**Pipe inspection camera crawler**

**Who needs it and why**
- An integrator surveys one town's main sewer every year. He has a reel and surface unit and needs the crawler.
- Operators must judge joints and cracks from live pictures, without sending anyone in.

**The site**
- Round concrete pipe, 860 to 900 mm bore, wet, with a tyre friction of about 0.4. It is ventilated and gas-tested first, so no explosion rating is needed.
- A short outfall of 1,200 mm bore, inspected on separate runs. Settings may be changed by hand above ground.
- Access cover 700 by 1,200 mm; the crawler goes down level.
- Must survive 2 m of water.

**Targets**
- Pull 300 N of tether for the last ten minutes of a run, and 150 N in the outfall.
- Travel at 10 m/min or more.
- Camera within 50 mm of the pipe's middle in every bore. In the main pipe it must look square at the wall all round.
- Stand on a slope of 1 in 10, stopped or without power.
- When dead, come back on the reel with no more than 200 N beyond the tether's own drag.
- Mass up to 60 kg, for the site's hoist.
- Tyres and other running gear from trade stock, changed without opening anything watertight.

**What the reel provides**
- 120 V DC, 300 W, isolated.
- One data pair, one video pair, and a spare pair with 48 V from a key switch.
- A 6 mm air hose, up to 6 bar.

**Volume, cost and maker**
- Three a year.
- Parts and labour under €18,000 each; selling price about €30,000.
- The maker is a small machine shop with a welding bench. There is no money for moulds or dies, and one fitter builds each crawler.

The designer's answer:

**Getting the camera to the middle of the pipe**

I start with trade wheels, 260 mm across and 80 wide, on a 470 mm track. On the curved wall they put the pipe's middle 352 mm above their lowest points in the 860 bore and 376 mm in the 900.

A compact watertight body with wheels on its own shafts would carry the camera at 154 mm, about 200 too low. Even with the 50 mm allowed, the 900 bore needs the camera at 326 mm and those shafts at 302, so wheels 604 mm across. Two in a row make 1,208 mm, longer than the cover opening before the camera is added.

So the body stands on a riser frame with its deck at 313 mm, and the camera axis lies at 380 mm. That is 28 mm high in the smallest pipe and 4 mm in the largest.

For the outfall, two links swing the camera up by 30 degrees. The pan axis then stands at 543 mm, against a pipe middle of 548. A motor would need another watertight drive, and hand setting is allowed, so friction holds the links. Each M8 screw clamps with about 4 kN. Four faces at a friction of 0.18 and a 10.5 mm mean radius give 4 × 0.18 × 4,000 × 0.0105 = 30 N m, against an estimated 12 N m from the camera.

**Grip without ballast**

Pulling 300 N plus some 25 N of rolling drag at a friction of 0.4 needs 812 N square to the wall. The tyres stand 37 degrees up the wall, so that takes 812 × 0.80 = 650 N downward, or 66 kg. Ballast breaks the mass limit.

Instead, an arm on the lid presses a fifth wheel against the crown. An electric actuator would be stiff at every pipe joint and need sealing. The reel has air, and a relieving regulator lets the wheel yield. A 32 mm cylinder at 5 bar pushes with 402 N. On a 120 mm lever, with the wheel 192 mm behind the pivot, this gives 402 × 120 / 192 = 251 N in the 860 pipe. In the 900, 3 bar gives about 265 N. The regulator is set by hand to each run's bore. At 5 bar the arm carries 48 N m, over its rated 36 though under its peak of 54, so long runs at that setting are to be tested. Before release the cylinder's maker must rate it for them, or a 40 mm cylinder give the same push at 3.2 bar. The 64 mm stroke covers bores of 840 to 910 mm, and at full height the crown axle still trails its pivot by 74 mm, short of dead centre.

The price is a pinch point: lowered, the beam closes to about 9 mm from the cylinder. In use, air therefore drives the arm down only while a button is held, through a 1 bar reducer. Some 85 N still closes the gap, and the towing key needs no button, so the gap must be screened before release.

**Standing still, yet able to be towed**

A self-locking worm would hold the slope for nothing. But a dead crawler would then skid on locked wheels: 520 N / 0.80 × 0.4 = 260 N even with the arm off the crown, over the limit. I choose five-start worms with a 23 degree lead angle, which the wheels can turn. A spring-applied brake on each motor holds the crawler through a spring-engaged tooth clutch. The 48 V pair opens the clutches and lowers the arm for towing.

Each side has one 90 W motor driving both its wheels; four hub motors would double the motors and put them in the water. The ratio is 16 × 43/41 × 5 × 34/16 = 178. With 48 % efficiency, 0.29 N m becomes 25 N m a side. The tyres touch the wall at a radius of 122 mm, so that is 2 × 25 / 0.122 = 410 N in all. The pull needs 325. At 92 degrees a second they run 11.8 m/min.

On a hard pull one worm mesh may carry its whole side: 43 / 2.125 / 0.95 = 21.3 N m at the peak, against 24 for the bought set at this speed. The supplier must confirm that figure. Angular bearings in end plates pass the worms' thrust through solid shims into the end walls.

**Chains down the legs**

Gear cases down the legs would need four more sets of seals and machined housings. Roller chain 06B-1 comes from stock and runs outside the body. Shims between the two layers of the frame take up its slack. A hand at the regulator could be drawn in where chain meets sprocket, so each chain runs in a sheet guard. Its 3 mm back plate is screwed to the axle block and lies against the rails. Its cover ends 118 mm from the crawler's middle, and the tyre begins at 195. With the wheel off, two screws free the cover. Round the seal carrier a gap of 4 mm leaves room for added shims, but not for a finger. The price is that the body leaves the frame only once hubs and back plates are off.

The frame is S235: rails of 50 × 15 × 2 mm tube and flat-bar legs in V pairs. The stainless axles are fixed. With half the vertical load, 390 N, on one wheel, and the 195 N that it can then pull, the 20 mm bearing seat sees at most 436 N × 132 mm = 58 N m, or 73 MPa, against a yield of about 190. The notch at its shoulder must still be worked out.

**A head that sees the whole wall**

Roll turns endlessly through an 18-way slip ring, and pan swings 120 degrees either way. Together they look square at the wall all round without a cable winding up. The head, about 1.3 kg with its centre 57 mm ahead of the pan axis, asks 0.7 N m. Each 3 W gearmotor is rated for 2 N m at its axis. The pinions run in their own bushes, so the gearheads pass only torque.

**Water, leads and power**

Two metres of water press with 0.2 bar. Body and camera hold dry gas at 0.5 bar behind O-rings and lip seals, so a leak blows outward. Both have pressure sensors.

The tether enters at one bulkhead connector, and a towing eye takes its pull. Two tubes lead the wires past the gears. The camera unplugs at the front wall, where its cable hangs in a loop that follows the lift. Air hoses stay outside.

A converter makes 42 V. The drives take 2 × 2.2 A × 42 V = 185 W at rated torque, and the 12 V side at most 48 W. At peak torque the controller holds the drives' draw under 5 A by cutting duty and speed.

**Made three at a time**

The cost aim and the ban on moulds rule out castings.
- **Frame and arm:** sawn tube and bar with laser-cut plates, welded. Axle bores are drilled and pivot holes reamed after welding, so distortion doesn't spoil their line.
- **Housing:** 6061 aluminium, milled from one block. Its 11 mm inside corners admit a 20 mm cutter to the 97 mm depth.
- **Shafts, hubs and the camera's round shells:** turned, then milled or drilled. The camera's block, fork and covers are milled.
- **Trays and brackets:** flat laser-cut sheet.
- **Chain guards:** laser-cut aluminium sheet; each cover has a rim of bent strip welded to its face.
- **Bought:** wheels, chains, worm sets, motors, clutches, cylinder, slip ring and camera.

**One fitter's order of work**

The output shafts, motor set, worm set, board tray and camera are each built on the bench. Shafts go into the housing from the sides, then the motor set, worm set, converter and tray go in from above. The lid carries no lead. After a leak test the body is bolted through both frame layers. Guard plates, hubs, chains, guard covers, wheels, camera and arm follow. Tyres, chains and both sprockets come off from outside.

**Check against the brief**

- **300 N pull:** the drive gives 410 N. Grip is estimated at about 380 N before rolling drag; to be tested. So is heat in the closed body: the drives are derated above 60 °C, and rated torque is not for hours.
- **150 N in the outfall:** grip about 229 N, less some 18 N of drag; to be tested.
- **10 m/min:** met, 11.8.
- **Camera within 50 mm:** met looking ahead; 28 mm off at worst.
- **Square view all round:** met within 4 degrees, as the roll axis lies up to 28 mm off the middle; 120 degrees of pan with endless roll.
- **Live pictures:** a 10x zoom camera and four lamps serve them; whether cracks show on a wet wall is to be tested.
- **Standing on 1 in 10:** asks under 0.02 N m at each motor brake; to be tested.
- **Towing within 200 N:** the wheels turn, but drag through seals and worms is to be tested. Lowering the arm needs the reel's air. Without it the vented arm must sink by its own weight, or get a return spring.
- **Cover opening:** met, about 1,000 by 550 mm in 1,200 by 700. The towing eye alone would hang the crawler on end, so four lifting eyes on the upper rails carry it. Its mass centres an estimated 45 mm ahead of their middle, so on a sling with four 0.9 m legs it hangs about 3 degrees nose down; the front legs must be some 27 mm shorter to level it, which is to be tested. Should two eyes carry all of 60 kg, each takes 295 N, and its rail 295 N × 162 mm = 48 N m, or 40 MPa, against a yield of 235.
- **60 kg:** about 53 kg when the parts are added up, with guards and lifting eyes; to be weighed.
- **2 m of water:** to be tested.
- **120 V, 300 W:** met at rated load, 233 W, if the converters pass over 78 %, as such units do. Peaks rely on the controller's limit: 5 A × 42 V + 48 W = 258 W needs 86 %, which their makers must confirm.
- **Running gear from stock, body closed:** missed in part. Tyres, chains, sprockets and wheel bearings are bought, but the sprockets need boring and drilling, and hubs and axles are made in the shop. All of it changes with the body closed, but lower sprockets, wheel bearings, hubs and axles come off only once the hubs' sealing caps are pulled, and new caps must then be pressed in. So each crawler comes with a spare set of the shop-made parts, sprockets bored and drilled, and new caps. Whether the buyer accepts that in place of stock parts must be settled before release.
- **€18,000:** not costed; quotes and shop hours must be added up before release. Welded tube, stock chains and bought drives serve it; guards, lifting eyes and the spare set add to it.

design.py (build123d, millimetres) builds the pieces and their assembly, and ends with product, the parts list, where each made piece names the folder of its shop programs. Its other words: bodies: what moves as one, the first standing still; joins: how the copies of a body hold; joints: a tree, each at 0 in the pose drawn; stops: copies that meet at the end of a range; loops: pins that close a linkage; couples: gears, screws, belts and cables; rolls: how it runs on the floor; cables: drawn only; order: each copy with the way it comes from, and how far; show: about six seconds of the product at work; along: threaded on before the wire is fixed; yearly: how many are made in a year; spec: the ratings, loads, sizes and flows of such a product; drives: what moves each axis; tools: tool points with their payload. Part 1 of 5:

FILE: design.py
"""Pipe inspection camera crawler: a sealed tractor on a chain-driven riser frame, with a crown wheel and a pan-and-roll camera.

The camera looks along -Y, +X is the crawler's left side.
"""
from functools import cache
from math import acos, atan2, cos, degrees, hypot, pi, radians, sin, sqrt, tan

from build123d import *


SIDES = (1, -1)  # left, right
ENDS = (-1, 1)  # front, rear
CORNERS = [(side, end) for side in SIDES for end in ENDS]
PITCH = {2: 0.4, 3: 0.5, 4: 0.7, 5: 0.8, 6: 1.0, 8: 1.25, 10: 1.5, 12: 1.75, 16: 2.0}  # ISO metric coarse
CLEAR = {2: 2.4, 3: 3.4, 4: 4.5, 5: 5.5, 6: 6.6, 8: 9.0}  # ISO 273 medium
FINE = 1.5  # pitch of the gland and connector threads
SLIP, PUSH, PRESS, K5 = 0.05, 0.02, 0.03, 0.01  # play of a running and of a push fit; interference of a bush and of a bearing's inner ring
WELD_PLAY = 0.5  # end play between welded cheeks
LEAD_IN, GEAR_LEAD_IN = 0.5, 0.3
GROOVE_W, GROOVE_DEPTH = 2.7, 1.6  # for 2 mm O-rings
RAMP_ANGLE, RAMP_FLARE = 30, 2  # the lead-ins that O-rings enter by: slope, and how much wider the mouth is than the seat
GLAND_D, CONNECTOR_D, SOCKET_D, FILL_D, AIR_PLUG_D = 12, 20, 16, 8, 10
THREADS = {  # blind threads by the screw that they take: diameter, depth
    "regulator": (6, 9), "clamp": (5, 11), "sprocket": (6, 13), "wheel": (8, 19), "lid": (5, 16), "carrier": (4, 9), "body": (8, 15), "converter plate": (4, 8.5),
    "end": (5, 11), "floor": (5, 8.5), "tray": (4, 10), "guard": (4, 10), "roll housing": (4, 10), "link": (6, 10), "pillar": (3, 5.3), "cover": (3, 6),
    "pan mount": (3, 7), "pan gear": (4, 8.5), "flange": (4, 7.5), "bracket": (3, 7), "bezel": (3, 8), "lamp board": (3, 7.5), "lamp cover": (3, 7),
}
SET_SCREW_D, AXLE_SCREW_D, WORM_PIN_D = 4, 8, 3
REAM_UNDER, REAM_PAST = 0.25, 0.6  # the drill before a reamer: so much smaller, and so much deeper
COUNTERBORE = {3: 6, 4: 7.5, 5: 10}

# ---- Road wheels
WHEEL_R, WHEELBASE, TRACK = 130, 416, 470
TYRE_W, TREAD_R, KNOB_H, KNOBS = 80, 35, 4, 36
RIM_SEAT_R, RIM_FLANGE_R, RIM_W, RIM_T = 50.5, 64, 60, 3  # 4 inch rim
AXLE_D, AXLE_SEAT_D, AXLE_THREAD, AXLE_END = 25, 20, 16, 200
HUB_X, HUB_L, HUB_D, HUB_NECK_D, HUB_NECK_L, HUB_BORE = 95, 113, 88, 76, 25, 37
HUB_SPROCKET_D, HUB_RIM_D = 50, 46
HUB_BEARING_ZS, HUB_SEAL_T, HUB_CAP_SEAT_D = (8, 71), 7, 42.1  # a lip seal inboard of the bearings, an end cap outboard
SPROCKET_CIRCLE, WHEEL_CIRCLE, HUB_POCKETS = 62, 60, (65, 17, 76)  # pockets: circle, diameter, depth
BEARINGS = {  # bore, outside, width, inner ring
    6000: (10, 26, 8, 15.1), 7000: (10, 26, 8, 15.1), 6002: (15, 32, 9, 20.4), 6004: (20, 42, 12, 27), 6801: (12, 21, 5, 14.9), 6804: (20, 32, 7, 23.8),
}
SEATS = {number: round(outside + (0.01 if number in (6000, 6002) else -0.02), 2) for number, (_, outside, _, _) in BEARINGS.items()}  # H7 where the inner ring is the pressed one, else N7

# ---- Chains, ISO 606 06B-1
CHAIN_PITCH, ROLLER_D, CHAIN_INSIDE, PLATE_H, TOOTH_W, LINKS = 9.525, 6.35, 5.72, 8.2, 5.3, 74  # 0.6 mm of slack; more shims take up wear
UPPER_TEETH, LOWER_TEETH = 16, 34
CHAIN_X = HUB_X + TOOTH_W / 2
GUARD_RS, GUARD_PLATE_T, GUARD_T, GUARD_GAP = (38, 64), 3, 2, 0.5  # radii inside the rim, round the upper and the lower sprocket
GUARD_WAYS, GUARD_HUB_D, GUARD_DRAIN_D, GUARD_CIRCLE = (50, 28), 92, 8, 40  # ways for seal carrier and axle; the cover slides off over the hub
GUARD_POSTS, GUARD_POST_D, GUARD_POST_L = (100, 165), 12, 30  # they stand between the strands, so far from the output shaft

# ---- Riser frame
DECK = 313
RAIL_W, RAIL_H, RAIL_L, RAIL_X, TUBE_WALL, TUBE_R = 50, 15, 586, 58, 2, 3
VENT_D = 4  # lets the air out of a tube that is welded shut
RAIL_SLEEVE, FOOT_SLEEVE, SLEEVE_PLAY, WELD_CHAMFER = (12, 1.5), (8, 1), 0.1, 1  # keep screws from crushing the tubes: outside, wall
SHIM_T, SHIM_W = 2, 36
LOWER_TOP = DECK - RAIL_H - SHIM_T
UNDERSIDE = LOWER_TOP - RAIL_H
CROSS_L, CROSS_Y = 2 * RAIL_X - RAIL_W, (RAIL_L - RAIL_W) / 2
BODY_BOLT_X, BODY_BOLT_YS = 54.5, (-110, 0, 110)
LEG_W, LEG_T, LEG_X, LEG_ANGLE, LEG_FOOT = 40, 6, 60, 19, 13
BLOCK_L, BLOCK_W, BLOCK_H, BLOCK_BORE = 46, 40, 40, 25.25  # flush with the rails, for the guard plates
LEG_L = (UNDERSIDE - WHEEL_R - BLOCK_H / 2) / cos(radians(LEG_ANGLE))
TAB_T, TAB_W, TAB_H, TAB_Y, TAB_HOLE_H = 6, 24, 36, -230, 18
POST_T, POST_X, POST_Y, POST_BASE, POST_TOP, POST_H = 5, 65, 192, 96, 42, 116
POST_BAR_W, POST_BAR_Y = 30, 212  # it lies on the post plates, with open ends
LUG_T, LUG_W, LUG_H, LUG_HOLE_H, LUG_X = 8, 30, 39, 22, 28
TOW_T, TOW_W, TOW_L, TOW_EYE, TOW_AIR = 8, 64, 44, (-12, 24), (19, 20)
HOIST_T, HOIST_W, HOIST_H, HOIST_EYE, HOIST_EYE_D, HOIST_Y = 8, 34, 46, (18, 30), 14, 272  # far enough out for the sling to clear posts and arm
VALVE_Y, VALVE_SCREW, VALVE_BAR_T = 20, 15, 8
CLAMP_R, CLAMP_FLAT, CLAMP_T, CLAMP_SCREW, CLAMP_GAP, CLAMP_SEAT = 32, 28, 16, 21, 0.5, 12

# ---- Tractor housing; heights count from its underside
BODY_HALF_L, BODY_HALF_W, BODY_H, BULGE, RECESS_R = 194, 62, 105, 12, 64
ROOM_HALF_L, ROOM_HALF_W, ROOM_R, FLOOR = 186, 47, 11, 8
CHEEK_T, CHEEK_R, CHEEK_Y, CHEEK_FILLET = 12, 39, -270, 5.5
CHEEK_IN = BODY_HALF_W - CHEEK_T
SHAFT_Y, SHAFT_H = 158, 43
LIFT_Y, LIFT_H, LIFT_SQUARE, LIFT_SQUARE_R = -222, 79, 11, 3
PANEL_L, PANEL_H, PANEL_R, PANEL_DEPTH = 50, 25, 3.5, 2  # the sunk panel in each barrel side
TIE_D, TIE_Y, TIE_H = 16, -279, 16
CORD_D, CORD_OUT, CORD_GROOVE_W, CORD_GROOVE_DEPTH = 3, 3.8, 3.8, 2.3
LID_T, LID_LIP, LID_STEP, LID_STEP_Y, LID_POCKET = 10, 2, 4, -168, (88, 326, 7)
LID_RELIEF = (LID_POCKET[0], 360, 2)  # over the converter
LID_PAD_HALF_W, LID_PAD_Y, LID_PAD_R = 50, -145, 8  # the ledge runs back along both sides to the arm's foot
LID_SCREW_X, LID_FRONT_Y, LID_SCREW_YS = 57, -182, (-70, -25, 20, 65, 110, 155, 184)
FOOT_Y, FOOT_L, FOOT_SCREW = -118, 126, 12
LID_HOLES = [(side * LID_SCREW_X, y) for side in SIDES for y in (LID_FRONT_Y, FOOT_Y - FOOT_SCREW, FOOT_Y + FOOT_SCREW, *LID_SCREW_YS)]
FLOOR_GLAND_Y, CONNECTOR_H, FILL_AT, EARTH_AT = -98, 45, (-30, 22), (0, 143)

# ---- Output cartridges
CARRIER_X, CARRIER_L, CARRIER_D, CARRIER_SEAT_D, CARRIER_LIP_D = 50, 36, 42, 40, 28
CARRIER_FLANGE_D, CARRIER_FLANGE_T, CARRIER_CIRCLE, CARRIER_GROOVE = 58, 5, 50, 4
CARRIER_SPIGOT = BODY_HALF_W - CARRIER_X
CARRIER_SEAT_DEPTH = CARRIER_SPIGOT + 0.1  # the flange seats before the bearings are pinched
OUT_X, OUT_D, OUT_COLLAR, OUT_END_D, OUT_SHOULDER, OUT_L = 16, 15, (43, 52), 14, 71, 89.5  # lengths count from the worm wheel's inner face
OUT_NOSE, OUT_CLIP_D, OUT_CLIP_T = 3.5, 12, 1.3  # DIN 6799; clip and spacer take the worm wheel's thrust, 460 N at most
KEY_GRIP = 0.02  # P9 seat
KEY_W, KEY_DEPTH, WHEEL_KEY_L, SPROCKET_KEY_L = 5, 3, 22, 18  # DIN 6885; their flanks bear 84 and 98 MPa at peak torque
UPPER_HUB_D, UPPER_HUB_L, END_WASHER_T, END_CIRCLE = 32, 19, 3, 22

# ---- Wheel drives
# On a hard pull one mesh carries its whole side: 12.4 N m rated and 21.3 at the peak, with the chain's loss.
WORM_MODULE, WORM_STARTS, WHEEL_TEETH, WORM_ANGLE, WORM_CENTRES = 1.75, 5, 25, 23, 35  # at this lead angle the wheels turn the worms up to a friction of 0.39
WORM_LEAD = WORM_STARTS * pi * WORM_MODULE / cos(radians(WORM_ANGLE))
WORM_HUB_D, WORM_HUB_L, WORM_THREAD_L, WORM_BOSS_D, WORM_BOSS_L, WORM_PIN = 17, 13, 24, 15, 6, 6  # the boss bears on the end bearing's inner ring
WORM_Y, WORM_L = SHAFT_Y - WORM_THREAD_L / 2 - WORM_HUB_L, WORM_HUB_L + WORM_THREAD_L + WORM_BOSS_L
WORM_WHEEL_D, WORM_WHEEL_W, WORM_WHEEL_L, WORM_WHEEL_HUB_D, WORM_WHEEL_SCREW = 53, 14, 24, 30, 19
DRIVE_X = OUT_X + WORM_WHEEL_W / 2
WORM_H = SHAFT_H + WORM_CENTRES
WORM_BAR_D, WORM_SHAFT_D, WORM_SEAT_D, CLUTCH_KEY_W, CLUTCH_KEY_L, CLUTCH_KEY_DEPTH, CLUTCH_KEY_Y = 13, 12, 10, 4, 12, 2.5, 96
SPUR_MODULE, MOTOR_TEETH, CLUTCH_TEETH, SPUR_W, SPUR_Y, BACKLASH = 1, 41, 43, 8, 84, 0.1
MOTOR_H = WORM_H - SPUR_MODULE * (MOTOR_TEETH + CLUTCH_TEETH) / 2
PINION_HUB_D, PINION_HUB_L, MOTOR_SHAFT_D, MOTOR_KEY_Z = 22, 9, 12, 22
CLUTCH_HUB_D, CLUTCH_CIRCLE, FIELD_SCREW = 20, 30, 17
ROTOR_SHIM = (12, 15, 0.5)  # shuts the clutch's rotor in between the shaft's shoulder and the pressed ring of its bearing
PLATE_W, PLATE_SCREW_X, BEARING_SCREW_X = 2 * ROOM_HALF_W - 0.4, 11, 26
BEARING_PLATE_Y, BEARING_PLATE_T, BEARING_PLATE_H, BEARING_LIP_D, BEARING_FLOAT = 118, 12, 86, 21, 0.5
END_PLATE_T, END_PLATE_H, END_PLATE_LIP, END_SHIM_T = 8, 31, 1, 1  # each lies on a solid shim on its end wall, which takes the worms' thrust, 900 N at most
END_SCREW_HS = (WORM_H - 7, WORM_H + 7)
DUCT_D, DUCT_WALL, DUCT_L, DUCT_END, DUCT_SEAT_D, DUCT_SLOT, DUCT_H = 15, 1, 108, 160, 15.1, 16, 56.5  # the leads pass the gears in two tubes on the motor set
MOTOR_PLATE_Y, MOTOR_PLATE_T, MOTOR_PILOT_D, MOTOR_CIRCLE = 62, 10, 28, 35
CRADLE_Y, CRADLE_T, MOTOR_D, CRADLE_SEAT_D = -60, 8, 40, 40.5
SADDLE_H, SADDLE_NOTCH, CRADLE_WAY_D, CRADLE_WAY_H = 78, 14, 14, 74
FLOOR_SCREWS = [(side * PLATE_SCREW_X, MOTOR_PLATE_Y + MOTOR_PLATE_T / 2) for side in SIDES] + [(side * BEARING_SCREW_X, end * (BEARING_PLATE_Y + BEARING_PLATE_T / 2)) for side, end in CORNERS]
FLOOR_HOLES = FLOOR_SCREWS + [EARTH_AT]

# ---- Boards
TRAY_T, TRAY_W, TRAY_FRONT, TRAY_REAR, TRAY_SCREW_X, STANDOFF_D, STANDOFF_H = 2, 92, -117, 74, 39, 4.2, 5
TRAY_SLOT, TRAY_SLOT_Y, TRAY_NOTCH, MOTOR_WAY_X = (28, 8), 5.5, (28, 5), 38  # cable ways, clear of the worm shafts
TRAY_SCREWS = [(side * TRAY_SCREW_X, y) for side in SIDES for y in (CRADLE_Y + CRADLE_T / 2, MOTOR_PLATE_Y + MOTOR_PLATE_T / 2)]
BOARD_W, BOARD_L, BOARD_T, BOARD_HOLE_D, BOARD_YS = 88, 52, 1.6, 3.2, (-87, -25, 36)  # power, motor and control board
BOARD_HOLES = [(side * 39, end * 21) for side, end in CORNERS]
TRAY_STANDOFFS = [(x, y + middle) for middle in BOARD_YS for x, y in BOARD_HOLES]
POWER_SOCKETS = {"in": (-18, -3), "out": (-29, 0), "resistor": (-6.5, -3), "control": (40, -3), "left brake": (7.5, -9), "right brake": (4, -0.5), "valve": (14, -8), "towing": (-39.5, -10)}
MOTOR_SOCKETS = {"42 V": (-19, -7), "left": (31, -4), "right": (-31, -4), "control": (0, 21.5)}
CONTROL_SOCKETS = {"power": (40, 8), "motor": (0, 21), "left encoder": (-22, 21), "right encoder": (-39, 8), "tether": (32, -8.5), "camera motors": (-24.5, -21), "camera head": (23.5, -21),
                   "towing": (19, 21), "left clutch": (31.5, 21), "right clutch": (-31.5, 21), "arm release": (-13, 21)}
CONVERTER_Y, CONVERTER_HOLES, CONVERTER_PLATE_T, CONVERTER_PLATE_YS, CONVERTER_PLATE_SCREW_X = -154, (79, 32), 3, (-176, -119), 41
RESISTOR_AT, RESISTOR_SIZE, RESISTOR_HOLE = (27, -109), (21, 16, 5), 16  # on the floor, which takes its heat
LAMP_SOCKET = (19.5, 0)
LID_TOP = DECK + BODY_H + LID_T

# ---- Top arm; places are (y, z)
ARM_PIVOT = (-122, LID_TOP + RAIL_H + LUG_HOLE_H)
CYLINDER_PIVOT = (POST_BAR_Y, DECK + POST_H + RAIL_H + LUG_HOLE_H)
ROD_PIN = (-56, 568)
ARM_W, ARM_LEAN, ARM_HEEL, BEAM_Z, BEAM_FRONT, BEAM_L = 20, 17, 13, 587, -96, 148
ARM_L = (BEAM_Z - ARM_PIVOT[1]) / cos(radians(ARM_LEAN))
KNEE_T, KNEE_OUTLINE = 3, [(-47, -44), (-42, -28), (3, 36), (30, 36), (-8, -46)]  # about the rod pin
STUB_W, STUB_L, STUB_Y, STUB_LEAN = 30, 37, 35, 19
GUSSET_T, GUSSET_OUTLINE = 3, [(-40, -16), (-38, -8), (-5, 20), (11, 9), (11, -16)]  # one on each side, about the stub's foot
FORK_T, FORK_W, FORK_GAP, FORK_H, FORK_AXLE, FORK_BEND_R, FORK_HOLE_D = 4, 40, 42, 101, 79, 4, 12.5
CROWN_D, CROWN_W = 125, 36
PIN_D, PIN_THREAD, PIN_END, BUSH_D, BUSH_L, SLEEVE_D = 12, 10, 67, 15, 9.5, 18
ROD_PIN_D, ROD_CLIP_D, ROD_CLIP_T = 10, 8, 1
CYLINDER_BORE, CYLINDER_W, CYLINDER_REAR, CYLINDER_FRONT, CYLINDER_NOSE, CAP_L, EYE_W = 32, 47, 20, 222, 9, 30, 26
STROKE, STROKE_OUT = 64, 12  # a stop tube ends the stroke while the crown axle still trails its pivot by 74 mm
CYLINDER_L = hypot(ROD_PIN[0] - CYLINDER_PIVOT[0], ROD_PIN[1] - CYLINDER_PIVOT[1])
PORT_D, PORT_PITCH, PORTS = 9.7, 0.907, (CYLINDER_FRONT - CAP_L / 2, CYLINDER_REAR + CAP_L / 2)  # G1/8

# ---- Camera; places count from the front face of the roll housing, on the roll axis
ROLLED, PANNED = 10, 7.5
LIFT_RANGE, LIFT_REACH, LIFT_RISE = 30, 174, 12
LINK_T, LINK_W, LINK_X, LINK_SCREW_Y = 8, 23, 37, 21
LIFT_WALL = -BODY_HALF_L - LIFT_Y
LINK_TAIL = [(-30, -LINK_W / 2), (8, -18), (LIFT_WALL, -18), (LIFT_WALL, -10), (26, 0), (20.3, 20.9), (0, 19), (-30, LINK_W / 2)]  # its corners are the lift's stops
LIFT_FLANGE_T, LIFT_JOURNAL_D, LIFT_SCREW_D, FRICTION_D = 6, 14, 8, 28
LIFT_KEY_L, LIFT_SPRING = 9, (8.4, 18, 2, 2.4)  # DIN 6796: bore, outside, thickness, fitted height
CAM_W, CAM_H, CAM_PLATE_T, CAM_BLOCK_END, ROOF_END, ROOF_T, ROOF_SLOT = 82, 80, 8, 43, 92, 11, (8, 34, 84, 3)
CAM_SCREWS = [(side * 33, up * 32) for side, up in CORNERS]
CHAMBER_D, CHAMBER_Z, CHAMBER_SEAL_D = 52, -7, 56
CAN_D, CAN_SEAT_D, CAN_SPIGOT, CAN_L, CAN_END_T, CAN_GROOVE, CAN_SCREW_Y, CAN_FILL_X = 63, 59, 17, 74, 8, 2, 39, 19
CAN_MOUTH_D, CAN_MOUTH_L, CAN_LOCK = 61, 7, (57, 2.6)  # the O-ring passes the screws' holes in a wider mouth; root and width of the groove for their dog points
BOSS_D, BOSS_L, BOSS_LIP_D, BOSS_SEAT = 42, 29, 28, 13
COLLAR_D, COLLAR_L, COLLAR_BORE, COLLAR_PRESS, COLLAR_GROOVE = 68, 37, 44, 0.08, (65, 17, 3)  # groove: root, start, width
ROLL_FLANGE_D, ROLL_FLANGE_T, ROLL_CIRCLE, ROLL_SPIGOT, ROLL_LAND_D, ROLL_D, ROLL_END_D, ROLL_END, ROLL_BORE = 50, 8, 38, 4, 24, 20, 15, 26, 8
GAS_WAY_D = 2  # through roll gear and shaft, opposite the set screw: lets the dry gas on to yoke and head
CAM_MODULE, PINION_TEETH, ROLL_TEETH, IDLER_TEETH, PAN_TEETH, CAM_GEAR_W = 0.8, 17, 36, 56, 48, 6
ROLL_HUB_D, ROLL_HUB_L, SMALL_SHAFT_D, SMALL_FLAT_Z = 23, 9, 4, 2
PINION_BUSH, PINION_PLAY, PINION_END_PLAY = (6, 8, 4), 0.03, 0.2  # bore, outside, length; two carry each pinion's tooth force, 222 N at most
PINION_OUT, PINION_NECK_D, PINION_RELIEF_D = 10.5, 8, 4.2  # the teeth start so far from the gearhead
ROLL_CLIP_Y, ROLL_CLIP_D, ROLL_CLIP_T = CAM_PLATE_T + ROLL_HUB_L + CAM_GEAR_W, 12, 1.3
ROLL_MOTOR_Z = -CAM_MODULE * (PINION_TEETH + ROLL_TEETH) / 2
PILLAR_L, PILLARS, MOUNT_T, SMALL_PILOT_D, SMALL_SCREW, RING_SCREW = 19.5, [(17.5, -8.5), (-17.5, -8.5)], 6, 10, 8.5, 11
ROLL_MOTOR_Y = CAM_PLATE_T + PILLAR_L + MOUNT_T
YOKE_REAR, YOKE_FRONT, YOKE_HALF_W, YOKE_HALF_H, YOKE_NOSE_R, SLOT_HALF_W = -38, -187, 32, 37, 12, 20.5
PAN_Y, PAN_RANGE, WEDGE_TIP, WEDGE_ANGLE = -148, 120, 42, 30
IDLER_Y = PAN_Y + CAM_MODULE * (PAN_TEETH + IDLER_TEETH) / 2
PAN_MOTOR_Y = IDLER_Y + CAM_MODULE * (IDLER_TEETH + PINION_TEETH) / 2
PAN_MOTOR_X, PAN_GEAR_X, PAN_MOUNT, PAN_MOUNT_SCREW = 22, 32.5, (26, 40), 16.5
YOKE_ROOM, YOKE_RECESS, YOKE_ROOM_R = (-90, -50, 25), (-91.5, -50, 42), 4.5  # from y, to y, height
PAN_D, PAN_SQUARE, PAN_BORE, PAN_SEAL_D, PAN_SEAL_T, PAN_LIP_D, PAN_CLIP_D, PAN_CLIP_T, PAN_SCREW_X = 12, 8, 5, 19, 5, 13, 9, 1.1, 16
PAN_NOSE_D, PAN_NOSE_X, PAN_STEP_X = 10, 5, 12.5  # each O-ring sits on a nose that passes bearing, seal and screw hole untouched
PAN_GROOVE_D, PAN_GROOVE_X, PAN_GROOVE_W, PAN_BOSS_D, PAN_BOSS_T = 7.6, 8, 2, 14.5, 0.4  # O-rings in the head, and the gear's boss
IDLER_PIN_D, IDLER_PIN_L, IDLER_PIN_DEPTH = 6, 14, 7.5
COVER_T, COVER_EDGE_T, COVER_SEAT, COVER_SCREW_Z = 13, 4.5, 3, 32.5
COVER_ROOM, COVER_ROOM_R, COVER_DEPTH, COVER_CORD_OUT, COVER_WELL = (-171, -49, 50), 9.5, 7, 2.7, (26, 10.2)
DOWEL_D, DOWEL_L, DOWEL_IN, DOWEL_SOCKET = 3, 8, 5.5, 3  # they line up the pan pinion's two bushes; depth in the yoke and in the cover
COVER_DOWELS, MOUNT_DOWELS = [(-68, side * COVER_SCREW_Z) for side in SIDES], [(side * 7, side * PAN_MOUNT_SCREW) for side in SIDES]
COVER_SCREWS = [(-50 - 36 * k, side * COVER_SCREW_Z) for side in SIDES for k in range(4)] + [(-181, 0)]

# ---- Camera head; lengths count forward from the pan axis
HEAD_D, HEAD_BACK, HEAD_BACK_D, HEAD_CONE, HEAD_RIM = 106, 68.5, 84, 75, 101
NECK_W, NECK_R, NECK_FILLET = 40, 35, 6.5
HEAD_BORE, HEAD_FLOOR, HEAD_POCKET, HEAD_POCKET_R, HEAD_POCKET_END, HEAD_WAY_D, HEAD_WAY_END = 84, 75, (35, 44), 8.5, 25, 10, -6
BRACKET_W, BRACKET_L, BRACKET_T, BRACKET_SCREW, MODULE_SCREW, MODULE_LENS_D = 30, 64, 2, 27, 15, 20
BEZEL_SPIGOT, BEZEL_FACE, BEZEL_RIM, BEZEL_RIM_D, BEZEL_RIDGE, BEZEL_GROOVE = 8, 15, 18, 102, (84, 87), 2.5
BEZEL_CIRCLE, BEZEL_SCREWS, LAMP_CIRCLE, LAMPS, LAMP_HOLE_D, LAMP_GLASS_D, LAMP_GLASS_T = 94.5, 8, 61, 4, 17.5, 20, 4
LAMP_SEAT, LAMP_GLAND = (20.1, 4.2), (22.4, 2.1)  # diameter, depth: the glass lies free, and a 1.5 mm O-ring is squeezed 20 % on its edge
PORT_BORE, PORT_SEAL, PORT_SEAT, WINDOW_T = 22, (26, 6.8), (28, 8), 3  # diameter, height in the bezel
LENS_THREAD, LENS_PITCH, BEZEL_RELIEF, LENS_RELIEF, LENS_GAP = 30, 0.5, (30.2, 9, 1.2), (29.2, 1.2), 0.2  # M30 x 0.5 filter thread
LENS_RING_D, LENS_RING_L, LAMP_BOARD_D, LAMP_BOARD_BORE = 38, 8, 78, 24
LAMP_COVER_T, LAMP_COVER_PLAY, LAMP_COVER_CIRCLE, LAMP_WINDOW_D, LAMP_THROAT_D = 2, 0.2, 72, 18, 12


# ---------------------------------------------------------------- Shared features
X, Y, Z = Vector(1, 0, 0), Vector(0, 1, 0), Vector(0, 0, 1)
UP, DOWN = (Align.CENTER, Align.CENTER, Align.MIN), (Align.CENTER, Align.CENTER, Align.MAX)


def at(origin, z=Z, x=None):
    """A place whose Z axis points along z."""
    return Plane(origin, x_dir=x, z_dir=z).location


def circle_of(diameter, count, start=0):
    return [(diameter / 2 * cos(radians(start + 360 * k / count)), diameter / 2 * sin(radians(start + 360 * k / count))) for k in range(count)]


def drilled(d, depth):
    """A hole that runs down from each current location."""
    Cylinder(d / 2, depth, align=DOWN, mode=Mode.SUBTRACT)


def lead_in(d, size=LEAD_IN):
    """Chamfers the mouth of a seat at each current location."""
    Cone(d / 2, d / 2 + size, size, align=DOWN, mode=Mode.SUBTRACT)


def core_of(d, pitch=None):
    """The tap drill for a thread, in stock steps."""
    return round(d - (pitch or PITCH[d]) + 0.001, 1)


def tapped(d, depth):
    """A blind thread, with its tap drill three pitches deeper."""
    drilled(d, depth)
    drilled(core_of(d), depth + 3 * PITCH[d])


def reamed(d, depth):
    """A blind hole for a pin, with the end of its drill."""
    drilled(d, depth)
    drilled(d - REAM_UNDER, depth + REAM_PAST)


def steps(start, *rounds, inside=False, edge=LEAD_IN):
    """The (diameter, z) line of a turned outside or bore from (diameter, end) pairs, with a lead-in on each edge that stands out."""
    line, way, sizes = [], -1 if inside else 1, [None, *(d for d, _ in rounds), None]
    for k, (d, end) in enumerate(rounds):
        before, after = (edge if other is None else max(0, min(edge, way * (d - other) / 4)) for other in (sizes[k], sizes[k + 2]))
        line += [(d - way * 2 * before, start), (d, start + before)] if before else [(d, start)]
        line += [(d, end - after), (d - way * 2 * after, end)] if after else [(d, end)]
        start = end
    return line


def ramp(large_d, small_d):
    """Cuts the slope from a wide mouth down into an O-ring's seat, at each current location."""
    Cone(small_d / 2, large_d / 2, (large_d - small_d) / 2 / tan(radians(RAMP_ANGLE)), align=DOWN, mode=Mode.SUBTRACT)


def outline(points, plane=Plane.XY):
    with BuildSketch(plane) as sketch:
        with BuildLine():
            Polyline(*points, close=True)
        make_face()
    return sketch.sketch


def half_section(outside, bore=None):
    """The sketch that revolves about Z into a turned piece."""
    bore = bore or [(0, outside[0][1]), (0, outside[-1][1])]
    return outline([(d / 2, z) for d, z in outside + bore[::-1]], Plane.XZ)


def groove(root_d, start, width):
    """Cuts an outside groove round Z."""
    revolve(outline([(root_d / 2, start), (root_d, start), (root_d, start + width), (root_d / 2, start + width)], Plane.XZ), Axis.Z, mode=Mode.SUBTRACT)


def band(width, length, radius, band_w, plane=Plane.XY):
    """A strip of band_w along a rounded rectangle: the groove of a seal cord."""
    with BuildSketch(plane) as sketch:
        RectangleRounded(width + band_w, length + band_w, radius + band_w / 2)
        RectangleRounded(width - band_w, length - band_w, radius - band_w / 2, mode=Mode.SUBTRACT)
    return sketch.sketch


def gear_outline(module, teeth, helix=0, plane=Plane.XY, across=None):
    """Involute teeth, 20 degrees, with one tooth on +X."""
    pitch_r = module * teeth / 2 / cos(radians(helix))
    pressure = atan2(tan(radians(20)), cos(radians(helix)))
    base_r, tip_r, root_r = pitch_r * cos(pressure), (across or tip_d(module, teeth, helix)) / 2, pitch_r - 1.25 * module
    involute = lambda angle: tan(angle) - angle
    half = lambda r: pi / 2 / teeth - BACKLASH / 2 / pitch_r + involute(pressure) - involute(acos(min(1, base_r / r)))
    low = max(base_r, root_r)
    radii = [low + (tip_r - low) * (k / 4) ** 1.5 for k in range(5)]
    spot = lambda r, angle: (r * cos(angle), r * sin(angle))
    pitch = 2 * pi / teeth
    with BuildLine() as tooth:
        for way in (-1, 1):
            Spline(*[spot(r, way * half(r)) for r in radii])
            if root_r < low:
                Line(spot(root_r, way * half(low)), spot(low, way * half(low)))
        ThreePointArc(spot(tip_r, -half(tip_r)), spot(tip_r, 0), spot(tip_r, half(tip_r)))
        ThreePointArc(spot(root_r, half(low)), spot(root_r, pitch / 2), spot(root_r, pitch - half(low)))
    return plane * Face(Wire([edge.rotate(Axis.Z, 360 * k / teeth) for k in range(teeth) for edge in tooth.edges()]))


def tip_d(module, teeth, helix=0):
    return module * (teeth / cos(radians(helix)) + 2)


def tube_section(width, height, plane=Plane.XY):
    with BuildSketch(plane) as sketch:
        RectangleRounded(width, height, TUBE_R)
        RectangleRounded(width - 2 * TUBE_WALL, height - 2 * TUBE_WALL, TUBE_R - TUBE_WALL, mode=Mode.SUBTRACT)
    return sketch.sketch


def keyseat(z, shaft_d, length, width, depth):
    """Cuts a round-ended seat for a DIN 6885 key into the +X side of a shaft."""
    with BuildSketch(Plane((shaft_d / 2 - depth, 0, z), x_dir=Z, z_dir=X)) as seat:
        SlotOverall(length, width - KEY_GRIP)
    extrude(seat.sketch, depth + 1, mode=Mode.SUBTRACT)


def keyway_top(bore, width):
    """How far a DIN 6885 hub keyway reaches from the axis."""
    return bore / 2 + width / 2 - 0.2


def keyway(bore, width):
    Box(keyway_top(bore, width), width, 200, align=(Align.MIN, Align.CENTER, Align.CENTER), mode=Mode.SUBTRACT)


# ---------------------------------------------------------------- Riser frame
def sleeve_holes(sleeve, spots):
    """Through both walls of a flat tube, chamfered for welds that are dressed flush."""
    with Locations(*[at((x, y, side * RAIL_H / 2), side * Z) for x, y in spots for side in SIDES]):
        drilled(sleeve[0] + SLEEVE_PLAY, RAIL_H / 2)
        lead_in(sleeve[0] + SLEEVE_PLAY, WELD_CHAMFER)


RAIL_HOLES = [(BODY_BOLT_X - RAIL_X, y) for y in BODY_BOLT_YS]


def make_rail():
    with BuildPart() as rail:
        extrude(tube_section(RAIL_W, RAIL_H, Plane.XZ), RAIL_L / 2, both=True)
        sleeve_holes(RAIL_SLEEVE, RAIL_HOLES)
    return rail.part


def make_cross_tube():
    with BuildPart() as tube:
        extrude(tube_section(RAIL_W, RAIL_H, Plane.YZ), CROSS_L / 2, both=True)
        with Locations((0, 0, -RAIL_H / 2 + TUBE_WALL)):
            drilled(VENT_D, TUBE_WALL)
    return tube.part


def make_valve_bar():
    with BuildPart() as bar:
        Box(CROSS_L, RAIL_W, VALVE_BAR_T)
        with Locations(*[(0, end * VALVE_SCREW, VALVE_BAR_T / 2) for end in ENDS]):
            drilled(5, VALVE_BAR_T)
    return bar.part


def crush_sleeve(d, wall):
    with BuildPart() as sleeve:
        Cylinder(d / 2, RAIL_H, align=UP)
        Cylinder(d / 2 - wall, RAIL_H, align=UP, mode=Mode.SUBTRACT)
    return sleeve.part


def make_rail_sleeve():
    return crush_sleeve(*RAIL_SLEEVE)


def make_foot_sleeve():
    return crush_sleeve(*FOOT_SLEEVE)


def make_leg():
    rise = LEG_T / 2 * tan(radians(LEG_ANGLE))
    with BuildPart() as leg:
        extrude(outline([(-LEG_T / 2, -rise), (LEG_T / 2, rise), (LEG_T / 2, LEG_L + rise), (-LEG_T / 2, LEG_L - rise)], Plane.YZ), LEG_W / 2, both=True)
    return leg.part


def make_axle_block():
    with BuildPart() as block:
        Box(BLOCK_L, BLOCK_W, BLOCK_H)
        with Locations(at((BLOCK_L / 2, 0, 0), X)):
            drilled(BLOCK_BORE, BLOCK_L)
        with Locations(at((0, 0, -BLOCK_H / 2), -Z)):
            drilled(AXLE_SCREW_D, BLOCK_H / 2)
        with Locations(*[at((side * BLOCK_L / 2, y, z), side * X) for side in SIDES for y, z in circle_of(GUARD_CIRCLE, 4, 45)]):
            tapped(*THREADS["guard"])
    return block.part


def make_shim():
    with BuildPart() as shim:
        with BuildSketch():
            RectangleRounded(SHIM_W, SHIM_W, 3)
            Circle(CLEAR[8] / 2, mode=Mode.SUBTRACT)
        extrude(amount=SHIM_T)
    return shim.part


def make_cheek_tab():
    with BuildPart() as tab:
        with BuildSketch():
            with Locations((0, TAB_H / 2 - TAB_HOLE_H)):
                Rectangle(TAB_W, TAB_H)
            fillet(vertices().group_by(Axis.Y)[-1], 2)
            Circle(CLEAR[6] / 2, mode=Mode.SUBTRACT)
        extrude(amount=TAB_T)
    return tab.part


def make_post_plate():
    with BuildPart() as plate:
        extrude(outline([(0, 0), (POST_BASE, 0), (POST_TOP, POST_H), (0, POST_H)]), POST_T, dir=Z)
    return plate.part


def make_post_bar():
    with BuildPart() as bar:
        extrude(tube_section(POST_BAR_W, RAIL_H, Plane.YZ), POST_X + POST_T, both=True)
    return bar.part


def make_lug():
    with BuildPart() as lug:
        with BuildSketch():
            with Locations((0, LUG_H / 2 - LUG_HOLE_H)):
                Rectangle(LUG_W, LUG_H)
            fillet(vertices().group_by(Axis.Y)[-1], 3)
            Circle(PIN_D / 2, mode=Mode.SUBTRACT)
        extrude(amount=LUG_T)
    return lug.part


def make_towing_eye():
    with BuildPart() as eye:
        with BuildSketch():
            Rectangle(TOW_W, TOW_L, align=(Align.CENTER, Align.MIN))
            fillet(vertices().group_by(Axis.Y)[-1], 16)
            with Locations(TOW_EYE):
                Circle(8, mode=Mode.SUBTRACT)
        extrude(amount=TOW_T)
        with Locations((*TOW_AIR, TOW_T)):
            drilled(AIR_PLUG_D, TOW_T)
    return eye.part


def make_lifting_eye():
    """X runs outward from the rail, Y up."""
    with BuildPart() as eye:
        with BuildSketch():
            Rectangle(HOIST_W, HOIST_H, align=(Align.MIN, Align.MIN))
            fillet(vertices().group_by(Axis.Y)[-1], 12)
            with Locations(HOIST_EYE):
                Circle(HOIST_EYE_D / 2, mode=Mode.SUBTRACT)
        extrude(amount=HOIST_T)
    return eye.part


def make_axle_clamp():
    """Half of the ring that carries the regulator on the front axle."""
    with BuildPart() as clamp:
        with BuildSketch():
            Circle(CLAMP_R)
            with Locations((0, CLAMP_GAP)):
                Rectangle(2 * CLAMP_R, CLAMP_FLAT - CLAMP_GAP, align=(Align.CENTER, Align.MIN), mode=Mode.INTERSECT)
            Circle(AXLE_D / 2, mode=Mode.SUBTRACT)
        extrude(amount=CLAMP_T / 2, both=True)
        with Locations(at((0, CLAMP_FLAT, 0), Y)):
            tapped(*THREADS["regulator"])
        with Locations(at((CLAMP_SCREW, CLAMP_FLAT, 0), Y)):
            drilled(CLEAR[5], CLAMP_FLAT)
            drilled(COUNTERBORE[5], CLAMP_FLAT - CLAMP_SEAT)
        with Locations(at((-CLAMP_SCREW, CLAMP_GAP, 0), -Y)):
            tapped(*THREADS["clamp"])
    return clamp.part


# ---------------------------------------------------------------- Axles and hubs
HUB_INNER_END, HUB_OUTER_END = (z + BEARINGS[6004][2] for z in HUB_BEARING_ZS)
AXLE_SHOULDER, AXLE_SEAT_END = HUB_X + HUB_BEARING_ZS[0], HUB_X + HUB_OUTER_END - 1
AXLE = steps(-AXLE_END, (AXLE_THREAD, -AXLE_SEAT_END), (AXLE_SEAT_D - PUSH, -AXLE_SHOULDER), (AXLE_D, AXLE_SHOULDER), (AXLE_SEAT_D - PUSH, AXLE_SEAT_END), (AXLE_THREAD, AXLE_END), edge=0.8)  # shoulders 23.4 across
AXLE_RELIEF = (13, 4)
HUB = steps(0, (HUB_SPROCKET_D - SLIP, TOOTH_W), (HUB_NECK_D, HUB_NECK_L), (HUB_D, HUB_L - RIM_T), (HUB_RIM_D - SLIP, HUB_L))
HUB_INSIDE = steps(0, (SEATS[6004], HUB_INNER_END), (HUB_BORE, HUB_BEARING_ZS[1]), (SEATS[6004], HUB_OUTER_END + 1), (HUB_CAP_SEAT_D, HUB_L), inside=True)
SPACER_L = HUB_BEARING_ZS[1] - HUB_INNER_END
BEARING_SPACER = steps(0, (25, SPACER_L), edge=0.3), steps(0, (21, SPACER_L), inside=True, edge=0.3)


def make_axle():
    with BuildPart() as axle:
        revolve(half_section(AXLE), Axis.Z)
        groove(AXLE_RELIEF[0], AXLE_SEAT_END, AXLE_RELIEF[1])
        groove(AXLE_RELIEF[0], -AXLE_SEAT_END - AXLE_RELIEF[1], AXLE_RELIEF[1])
    return axle.part


def make_hub():
    with BuildPart() as hub:
        revolve(half_section(HUB, HUB_INSIDE), Axis.Z)
        with Locations(*[at((x, y, TOOTH_W), -Z) for x, y in circle_of(SPROCKET_CIRCLE, 4)]):
            tapped(*THREADS["sprocket"])
        with Locations(*[(x, y, HUB_L - RIM_T) for x, y in circle_of(WHEEL_CIRCLE, 4)]):
            tapped(*THREADS["wheel"])
        with Locations(*[(x, y, HUB_L - RIM_T) for x, y in circle_of(HUB_POCKETS[0], 4, 45)]):
            drilled(*HUB_POCKETS[1:])
    return hub.part


def make_bearing_spacer():
    with BuildPart() as spacer:
        revolve(half_section(*BEARING_SPACER), Axis.Z)
    return spacer.part


# ---------------------------------------------------------------- Tractor body
CORD = (2 * (ROOM_HALF_W + CORD_OUT), 2 * (ROOM_HALF_L + CORD_OUT), ROOM_R + CORD_OUT)
END_WALL = BODY_HALF_L - ROOM_HALF_L


def body_side():
    """The housing seen from the left, with its rounded cheek."""
    reach = hypot(-BODY_HALF_L - CHEEK_Y, BODY_H - CHEEK_R)
    turn = atan2(BODY_H - CHEEK_R, -BODY_HALF_L - CHEEK_Y) + acos(CHEEK_R / reach)
    tangent = (CHEEK_Y + CHEEK_R * cos(turn), CHEEK_R + CHEEK_R * sin(turn))
    with BuildSketch(Plane.YZ) as side:
        with BuildLine():
            Polyline((CHEEK_Y, 0), (BODY_HALF_L, 0), (BODY_HALF_L, BODY_H), (-BODY_HALF_L, BODY_H), tangent)
            ThreePointArc(tangent, (CHEEK_Y - CHEEK_R, CHEEK_R), (CHEEK_Y, 0))
        make_face()
    return side.sketch


def make_housing():
    with BuildPart() as housing:
        with BuildSketch(Plane.XZ):  # the barrel between the wheel recesses
            with BuildLine():
                for side in SIDES:
                    ThreePointArc((side * BODY_HALF_W, 0), (side * (BODY_HALF_W + BULGE), BODY_H / 2), (side * BODY_HALF_W, BODY_H))
                for z in (0, BODY_H):
                    Line((-BODY_HALF_W, z), (BODY_HALF_W, z))
            make_face()
        extrude(amount=SHAFT_Y, both=True)
        with Locations(*[at((0, end * SHAFT_Y, SHAFT_H), X) for end in ENDS]):
            Cylinder(RECESS_R, 4 * BODY_HALF_W, mode=Mode.SUBTRACT)
        with BuildSketch(*[Plane((side * (BODY_HALF_W + BULGE), 0, BODY_H / 2), x_dir=Y, z_dir=side * X) for side in SIDES]):
            RectangleRounded(PANEL_L, PANEL_H, PANEL_R)
        extrude(amount=-PANEL_DEPTH, mode=Mode.SUBTRACT)
        extrude(body_side(), BODY_HALF_W, both=True)
        with BuildSketch():  # between the cheeks
            with Locations((0, -BODY_HALF_L)):
                RectangleRounded(2 * CHEEK_IN, 4 * CHEEK_R, CHEEK_FILLET, align=(Align.CENTER, Align.MAX))
        extrude(amount=BODY_H, mode=Mode.SUBTRACT)
        with BuildSketch(Plane.XY.offset(FLOOR)):
            RectangleRounded(2 * ROOM_HALF_W, 2 * ROOM_HALF_L, ROOM_R)
        extrude(amount=BODY_H, mode=Mode.SUBTRACT)
        extrude(band(*CORD, CORD_GROOVE_W, Plane.XY.offset(BODY_H)), -CORD_GROOVE_DEPTH, mode=Mode.SUBTRACT)
        with Locations(*[(x, y, BODY_H) for x, y in LID_HOLES]):
            tapped(*THREADS["lid"])
        for side in SIDES:
            with Locations(*[at((side * BODY_HALF_W, end * SHAFT_Y, SHAFT_H), side * X, Z) for end in ENDS]):
                drilled(CARRIER_SEAT_D, CARRIER_SEAT_DEPTH)
                drilled(CARRIER_LIP_D, BODY_HALF_W - ROOM_HALF_W + 1)
                ramp(CARRIER_SEAT_D + RAMP_FLARE, CARRIER_SEAT_D)
                with Locations(*circle_of(CARRIER_CIRCLE, 4, 45)):
                    tapped(*THREADS["carrier"])
            for d, y, z in ((TIE_D, TIE_Y, TIE_H), (6, TAB_Y, TAB_HOLE_H)):
                with Locations(at((side * BODY_HALF_W, y, z), side * X)):
                    drilled(d, CHEEK_T)
        with BuildSketch(Plane.YZ):
            with Locations((LIFT_Y, LIFT_H)):
                RectangleRounded(LIFT_SQUARE, LIFT_SQUARE, LIFT_SQUARE_R)
        extrude(amount=BODY_HALF_W, both=True, mode=Mode.SUBTRACT)
        with Locations(*[at((side * BODY_BOLT_X, y, 0), -Z) for side in SIDES for y in BODY_BOLT_YS]):
            tapped(*THREADS["body"])
        with Locations(*[(x, y, FLOOR) for x, y in FLOOR_HOLES]):
            drilled(CLEAR[5], FLOOR)
        with Locations((*RESISTOR_AT, FLOOR)):
            drilled(CLEAR[3], FLOOR)
        with Locations(*[at((0, end * BODY_HALF_L, z), end * Y) for end in ENDS for z in END_SCREW_HS]):
            drilled(CLEAR[5], END_WALL)
        with Locations((0, FLOOR_GLAND_Y, FLOOR)):  # M12 x 1.5 gland
            drilled(GLAND_D, FLOOR)
        with Locations(at((0, -BODY_HALF_L, CONNECTOR_H), -Y)):  # M16 x 1.5 socket for the camera
            drilled(SOCKET_D, END_WALL)
        with Locations(at((0, BODY_HALF_L, CONNECTOR_H), Y)):  # M20 x 1.5 bulkhead connector
            drilled(CONNECTOR_D, END_WALL)
        with Locations(at((FILL_AT[0], BODY_HALF_L, FILL_AT[1]), Y)):
            drilled(FILL_D, END_WALL)
    return housing.part


def make_lid():
    with BuildPart() as lid:
        with BuildSketch():
            RectangleRounded(2 * (BODY_HALF_W + LID_LIP), 2 * (BODY_HALF_L + LID_LIP), 4)
        extrude(amount=LID_T)
        with Locations((0, LID_STEP_Y, LID_T)):  # the low ledge at the front
            Box(3 * BODY_HALF_W, BODY_HALF_L, LID_STEP, align=(Align.CENTER, Align.MAX, Align.MAX), mode=Mode.SUBTRACT)
        with BuildSketch(Plane.XY.offset(LID_T)):
            with Locations(*[(side * (LID_PAD_HALF_W + BODY_HALF_W / 2), LID_PAD_Y) for side in SIDES]):
                RectangleRounded(BODY_HALF_W, BODY_HALF_W, LID_PAD_R, align=(Align.CENTER, Align.MAX))
        extrude(amount=-LID_STEP, mode=Mode.SUBTRACT)
        for width, length, depth in (LID_RELIEF, LID_POCKET):
            with BuildSketch():
                RectangleRounded(width, length, ROOM_R)
            extrude(amount=depth, mode=Mode.SUBTRACT)
        with Locations(*[(x, y, LID_T) for x, y in LID_HOLES]):
            drilled(CLEAR[5], LID_T)
    return lid.part

CARRIER_SEAT_END = OUT_X + OUT_COLLAR[1] + BEARINGS[6002][2] - CARRIER_X
CARRIER = steps(0, (CARRIER_SEAT_D - SLIP, CARRIER_SPIGOT), (CARRIER_FLANGE_D, CARRIER_SPIGOT + CARRIER_FLANGE_T), (CARRIER_D, CARRIER_L))
CARRIER_INSIDE = steps(0, (SEATS[6002], CARRIER_SEAT_END), (23, CARRIER_SEAT_END + 2), (26, CARRIER_L), inside=True)  # 15 x 26 x 7 lip seal
OUT_BEARING_ZS = (OUT_COLLAR[0] - BEARINGS[6002][2], OUT_COLLAR[1])
OUTPUT_SHAFT = steps(-OUT_NOSE, (OUT_D - PUSH, OUT_BEARING_ZS[0]), (OUT_D + K5, OUT_COLLAR[0]), (19, OUT_COLLAR[1]), (OUT_D + K5, OUT_SHOULDER), (OUT_END_D - PUSH, OUT_L))
OUT_KEYSEATS = ((WORM_WHEEL_L / 2, OUT_D, WHEEL_KEY_L), (OUT_L - (SPROCKET_KEY_L - KEY_W) / 2, OUT_END_D, SPROCKET_KEY_L + KEY_W))  # middle, shaft, length; the sprocket's runs out of the end
WHEEL_SPACER_L = OUT_BEARING_ZS[0] - WORM_WHEEL_L
WHEEL_SPACER = steps(0, (20, WHEEL_SPACER_L), edge=0.3), steps(0, (OUT_D, WHEEL_SPACER_L), inside=True, edge=0.3)


def make_seal_carrier():
    with BuildPart() as carrier:
        revolve(half_section(CARRIER, CARRIER_INSIDE), Axis.Z)
        groove(CARRIER_SEAT_D - 2 * GROOVE_DEPTH, CARRIER_GROOVE, GROOVE_W)
        with Locations(*[(x, y, CARRIER_SPIGOT + CARRIER_FLANGE_T) for x, y in circle_of(CARRIER_CIRCLE, 4, 45)]):
            drilled(CLEAR[4], CARRIER_FLANGE_T)
    return carrier.part


def make_output_shaft():
    with BuildPart() as shaft:
        revolve(half_section(OUTPUT_SHAFT), Axis.Z)
        groove(OUT_CLIP_D, -OUT_CLIP_T - SLIP, OUT_CLIP_T + SLIP)
        for seat in OUT_KEYSEATS:
            keyseat(*seat, KEY_W, KEY_DEPTH)
        with Locations((0, 0, OUT_L)):
            tapped(*THREADS["end"])
    return shaft.part


def make_worm_wheel_spacer():
    """Stands on the bearing's inner ring, and centres the wheel's throat under its worm."""
    with BuildPart() as spacer:
        revolve(half_section(*WHEEL_SPACER), Axis.Z)
    return spacer.part


END_SCREWS = circle_of(END_CIRCLE, 3, 180)


def make_end_washer():
    """Screwed to its sprocket, so that it can't unwind the shaft's end screw."""
    with BuildPart() as washer:
        with BuildSketch():
            Circle(UPPER_HUB_D / 2)
            Circle(CLEAR[5] / 2, mode=Mode.SUBTRACT)
            with Locations(*END_SCREWS):
                Circle(CLEAR[4] / 2, mode=Mode.SUBTRACT)
        extrude(amount=END_WASHER_T)
    return washer.part


WORM_SEAT_END, END_BEARING_Y = BEARING_PLATE_Y + BEARINGS[6000][2] + 1, WORM_Y + WORM_L
WORM_SHAFT_END = END_BEARING_Y + BEARINGS[7000][2] - 0.2
WORM_SHAFT = steps(-WORM_SHAFT_END, (WORM_SEAT_D - PUSH, -WORM_SEAT_END), (WORM_SEAT_D + K5, -BEARING_PLATE_Y), (WORM_BAR_D, SPUR_Y),
                   (WORM_SHAFT_D - PUSH, BEARING_PLATE_Y), (WORM_SEAT_D + K5, WORM_SEAT_END), (WORM_SEAT_D - PUSH, WORM_SHAFT_END), edge=0.3)


def make_worm_shaft():
    with BuildPart() as shaft:
        revolve(half_section(WORM_SHAFT), Axis.Z)
        keyseat(CLUTCH_KEY_Y, WORM_SHAFT_D, CLUTCH_KEY_L, CLUTCH_KEY_W, CLUTCH_KEY_DEPTH)
        with Locations(*[at((WORM_SEAT_D / 2, 0, end * (WORM_Y + WORM_PIN)), X) for end in ENDS]):
            drilled(WORM_PIN_D, WORM_SEAT_D)
    return shaft.part


def hub_gear(module, teeth, width, hub_d, hub_l, bore, screw):
    """A spur gear behind its hub, with a set screw from +Y."""
    with BuildPart() as gear:
        extrude(gear_outline(module, teeth, plane=Plane.XY.offset(hub_l)), width, dir=Z)
        Cylinder(hub_d / 2, hub_l, align=UP)
        with Locations(at((0, 0, 0), -Z)):
            drilled(bore, hub_l + width)
            lead_in(bore, GEAR_LEAD_IN)
        with Locations(at((0, hub_d / 2, hub_l / 2), Y)):
            drilled(screw, hub_d / 2)
    return gear.part


MOTOR_PINION = (SPUR_MODULE, MOTOR_TEETH, SPUR_W, PINION_HUB_D, PINION_HUB_L, MOTOR_SHAFT_D, 4)


def make_motor_pinion():
    with BuildPart() as pinion:
        add(hub_gear(*MOTOR_PINION))
        keyway(MOTOR_SHAFT_D, CLUTCH_KEY_W)
    return pinion.part


def make_clutch_gear():
    with BuildPart() as gear:
        extrude(gear_outline(SPUR_MODULE, CLUTCH_TEETH), SPUR_W, dir=Z)
        with Locations((0, 0, SPUR_W)):
            drilled(CLUTCH_HUB_D, SPUR_W)
            lead_in(CLUTCH_HUB_D)
            with Locations(*circle_of(CLUTCH_CIRCLE, 3)):
                drilled(CLEAR[3], SPUR_W)
    return gear.part


WORM_SEATS = [(side * DRIVE_X, WORM_H - FLOOR) for side in SIDES]
MOTOR_SEATS = [(side * DRIVE_X, MOTOR_H - FLOOR) for side in SIDES]
FIELD_HOLES = [(x + way * FIELD_SCREW, y) for x, y in WORM_SEATS for way in SIDES]
MOTOR_HOLES = [(x + u, y + v) for x, y in MOTOR_SEATS for u, v in circle_of(MOTOR_CIRCLE, 4)]


def make_bearing_plate():
    """Carries both worm shafts beside their worms; the bearings float in seats that open toward the middle of the body.
    Its slot straddles the cable duct, so the worm set goes in and comes out over the laid leads."""
    with BuildPart() as plate:
        Box(PLATE_W, BEARING_PLATE_H, BEARING_PLATE_T, align=(Align.CENTER, Align.MIN, Align.MAX))
        with Locations(*WORM_SEATS):
            drilled(SEATS[6000], BEARINGS[6000][2] + BEARING_FLOAT)
            drilled(BEARING_LIP_D, BEARING_PLATE_T)
            lead_in(SEATS[6000])
        with Locations(*FIELD_HOLES):
            drilled(CLEAR[3], BEARING_PLATE_T)
        with BuildSketch():
            SlotCenterToCenter(2 * (DUCT_H - FLOOR), DUCT_SLOT, rotation=90)
        extrude(amount=-BEARING_PLATE_T, mode=Mode.SUBTRACT)
        with Locations(*[at((side * BEARING_SCREW_X, 0, -BEARING_PLATE_T / 2), -Y) for side in SIDES]):
            tapped(*THREADS["floor"])
        with Locations(*[at((side * CONVERTER_PLATE_SCREW_X, BEARING_PLATE_H, -BEARING_PLATE_T / 2), Y) for side in SIDES]):
            tapped(*THREADS["converter plate"])
    return plate.part


END_PLATE_FLAT = ROOM_HALF_W - ROOM_R  # half the flat of an end wall


def make_end_plate():
    """Carries the far ends of both worm shafts. Z = 0 lies on the end shim."""
    with BuildPart() as plate:
        with BuildSketch():
            SlotCenterToCenter(2 * DRIVE_X, END_PLATE_H)
        extrude(amount=END_PLATE_T)
        with Locations(*[(side * DRIVE_X, 0, END_PLATE_T) for side in SIDES]):
            drilled(SEATS[7000], END_PLATE_T - END_PLATE_LIP)
            drilled(BEARING_LIP_D, END_PLATE_T)
            lead_in(SEATS[7000])
        with Locations(*[(0, z - WORM_H, END_PLATE_T) for z in END_SCREW_HS]):
            drilled(5, END_PLATE_T)
    return plate.part


def make_end_shim():
    """Slid down behind its end plate, and cut from the shim stock that fits: the rear one sets the clutches' gap,
    the front one takes the end play out of the angular bearings."""
    with BuildPart() as shim:
        with BuildSketch():
            RectangleRounded(2 * END_PLATE_FLAT, END_PLATE_H, 3)
            with Locations((0, -END_PLATE_H / 2)):
                SlotCenterToCenter(END_PLATE_H + END_SCREW_HS[1] - END_SCREW_HS[0], CLEAR[5], rotation=90, mode=Mode.SUBTRACT)
        extrude(amount=END_SHIM_T)
    return shim.part


DUCT = steps(0, (DUCT_D, DUCT_L), edge=0.3), steps(0, (DUCT_D - 2 * DUCT_WALL, DUCT_L), inside=True, edge=0.3)


def make_cable_duct():
    with BuildPart() as duct:
        revolve(half_section(*DUCT), Axis.Z)
    return duct.part


def saddle(thickness, seat_d):
    """A cross plate round both motors, notched for the worm shafts, that carries a cable duct and the board tray."""
    with BuildSketch() as shape:
        Rectangle(PLATE_W, SADDLE_H, align=(Align.CENTER, Align.MIN))
        with Locations(*[(x, y + SADDLE_NOTCH) for x, y in WORM_SEATS]):
            SlotCenterToCenter(2 * SADDLE_NOTCH, SADDLE_NOTCH, rotation=90, mode=Mode.SUBTRACT)
        with Locations(*MOTOR_SEATS):
            Circle(seat_d / 2, mode=Mode.SUBTRACT)
        with Locations((0, DUCT_H - FLOOR)):
            Circle(DUCT_SEAT_D / 2, mode=Mode.SUBTRACT)
    extrude(shape.sketch, thickness)
    with Locations(*[at((side * TRAY_SCREW_X, SADDLE_H, thickness / 2), Y) for side in SIDES]):
        tapped(*THREADS["tray"])


def make_motor_plate():
    with BuildPart() as plate:
        saddle(MOTOR_PLATE_T, MOTOR_PILOT_D)
        with Locations(*[(x, y, MOTOR_PLATE_T) for x, y in MOTOR_HOLES]):
            drilled(CLEAR[4], MOTOR_PLATE_T)
        with Locations(*[at((side * PLATE_SCREW_X, 0, MOTOR_PLATE_T / 2), -Y) for side in SIDES]):
            tapped(*THREADS["floor"])
    return plate.part


def make_motor_cradle():
    with BuildPart() as cradle:
        saddle(CRADLE_T, CRADLE_SEAT_D)
        with Locations((0, CRADLE_WAY_H - FLOOR, CRADLE_T)):
            drilled(CRADLE_WAY_D, CRADLE_T)
    return cradle.part


def make_board_tray():
    with BuildPart() as tray:
        with BuildSketch():
            with Locations((0, (TRAY_FRONT + TRAY_REAR) / 2)):
                RectangleRounded(TRAY_W, TRAY_REAR - TRAY_FRONT, 3)
            with Locations((0, TRAY_SLOT_Y)):
                SlotOverall(*TRAY_SLOT, mode=Mode.SUBTRACT)
            with Locations(*[(side * MOTOR_WAY_X, TRAY_SLOT_Y) for side in SIDES]):
                Circle(TRAY_SLOT[1] / 2, mode=Mode.SUBTRACT)
            with Locations((0, TRAY_FRONT)):
                RectangleRounded(TRAY_NOTCH[0], 2 * TRAY_NOTCH[1], 2, mode=Mode.SUBTRACT)
            with Locations(*TRAY_SCREWS):
                Circle(CLEAR[4] / 2, mode=Mode.SUBTRACT)
            with Locations(*TRAY_STANDOFFS):
                Circle(STANDOFF_D / 2, mode=Mode.SUBTRACT)
        extrude(amount=TRAY_T)
    return tray.part


CONVERTER_SCREWS = [(side * CONVERTER_HOLES[0] / 2, CONVERTER_Y + end * CONVERTER_HOLES[1] / 2) for side, end in CORNERS]
CONVERTER_PLATE_SCREWS = [(side * CONVERTER_PLATE_SCREW_X, -BEARING_PLATE_Y - BEARING_PLATE_T / 2) for side in SIDES]


def make_converter_plate():
    """Roofs the front worms, and leads the converter's heat into the bearing plate and the floor."""
    front, rear = CONVERTER_PLATE_YS
    with BuildPart() as plate:
        with BuildSketch():
            with Locations((0, (front + rear) / 2)):
                RectangleRounded(TRAY_W, rear - front, 3)
            with Locations(*CONVERTER_SCREWS):
                Circle(CLEAR[3] / 2, mode=Mode.SUBTRACT)
            with Locations(*CONVERTER_PLATE_SCREWS):
                Circle(CLEAR[4] / 2, mode=Mode.SUBTRACT)
        extrude(amount=CONVERTER_PLATE_T)
    return plate.part


def tray_board():
    with BuildPart() as board:
        Box(BOARD_W, BOARD_L, BOARD_T, align=UP)
        with Locations(*[(x, y, BOARD_T) for x, y in BOARD_HOLES]):
            drilled(BOARD_HOLE_D, BOARD_T)
    return board.part
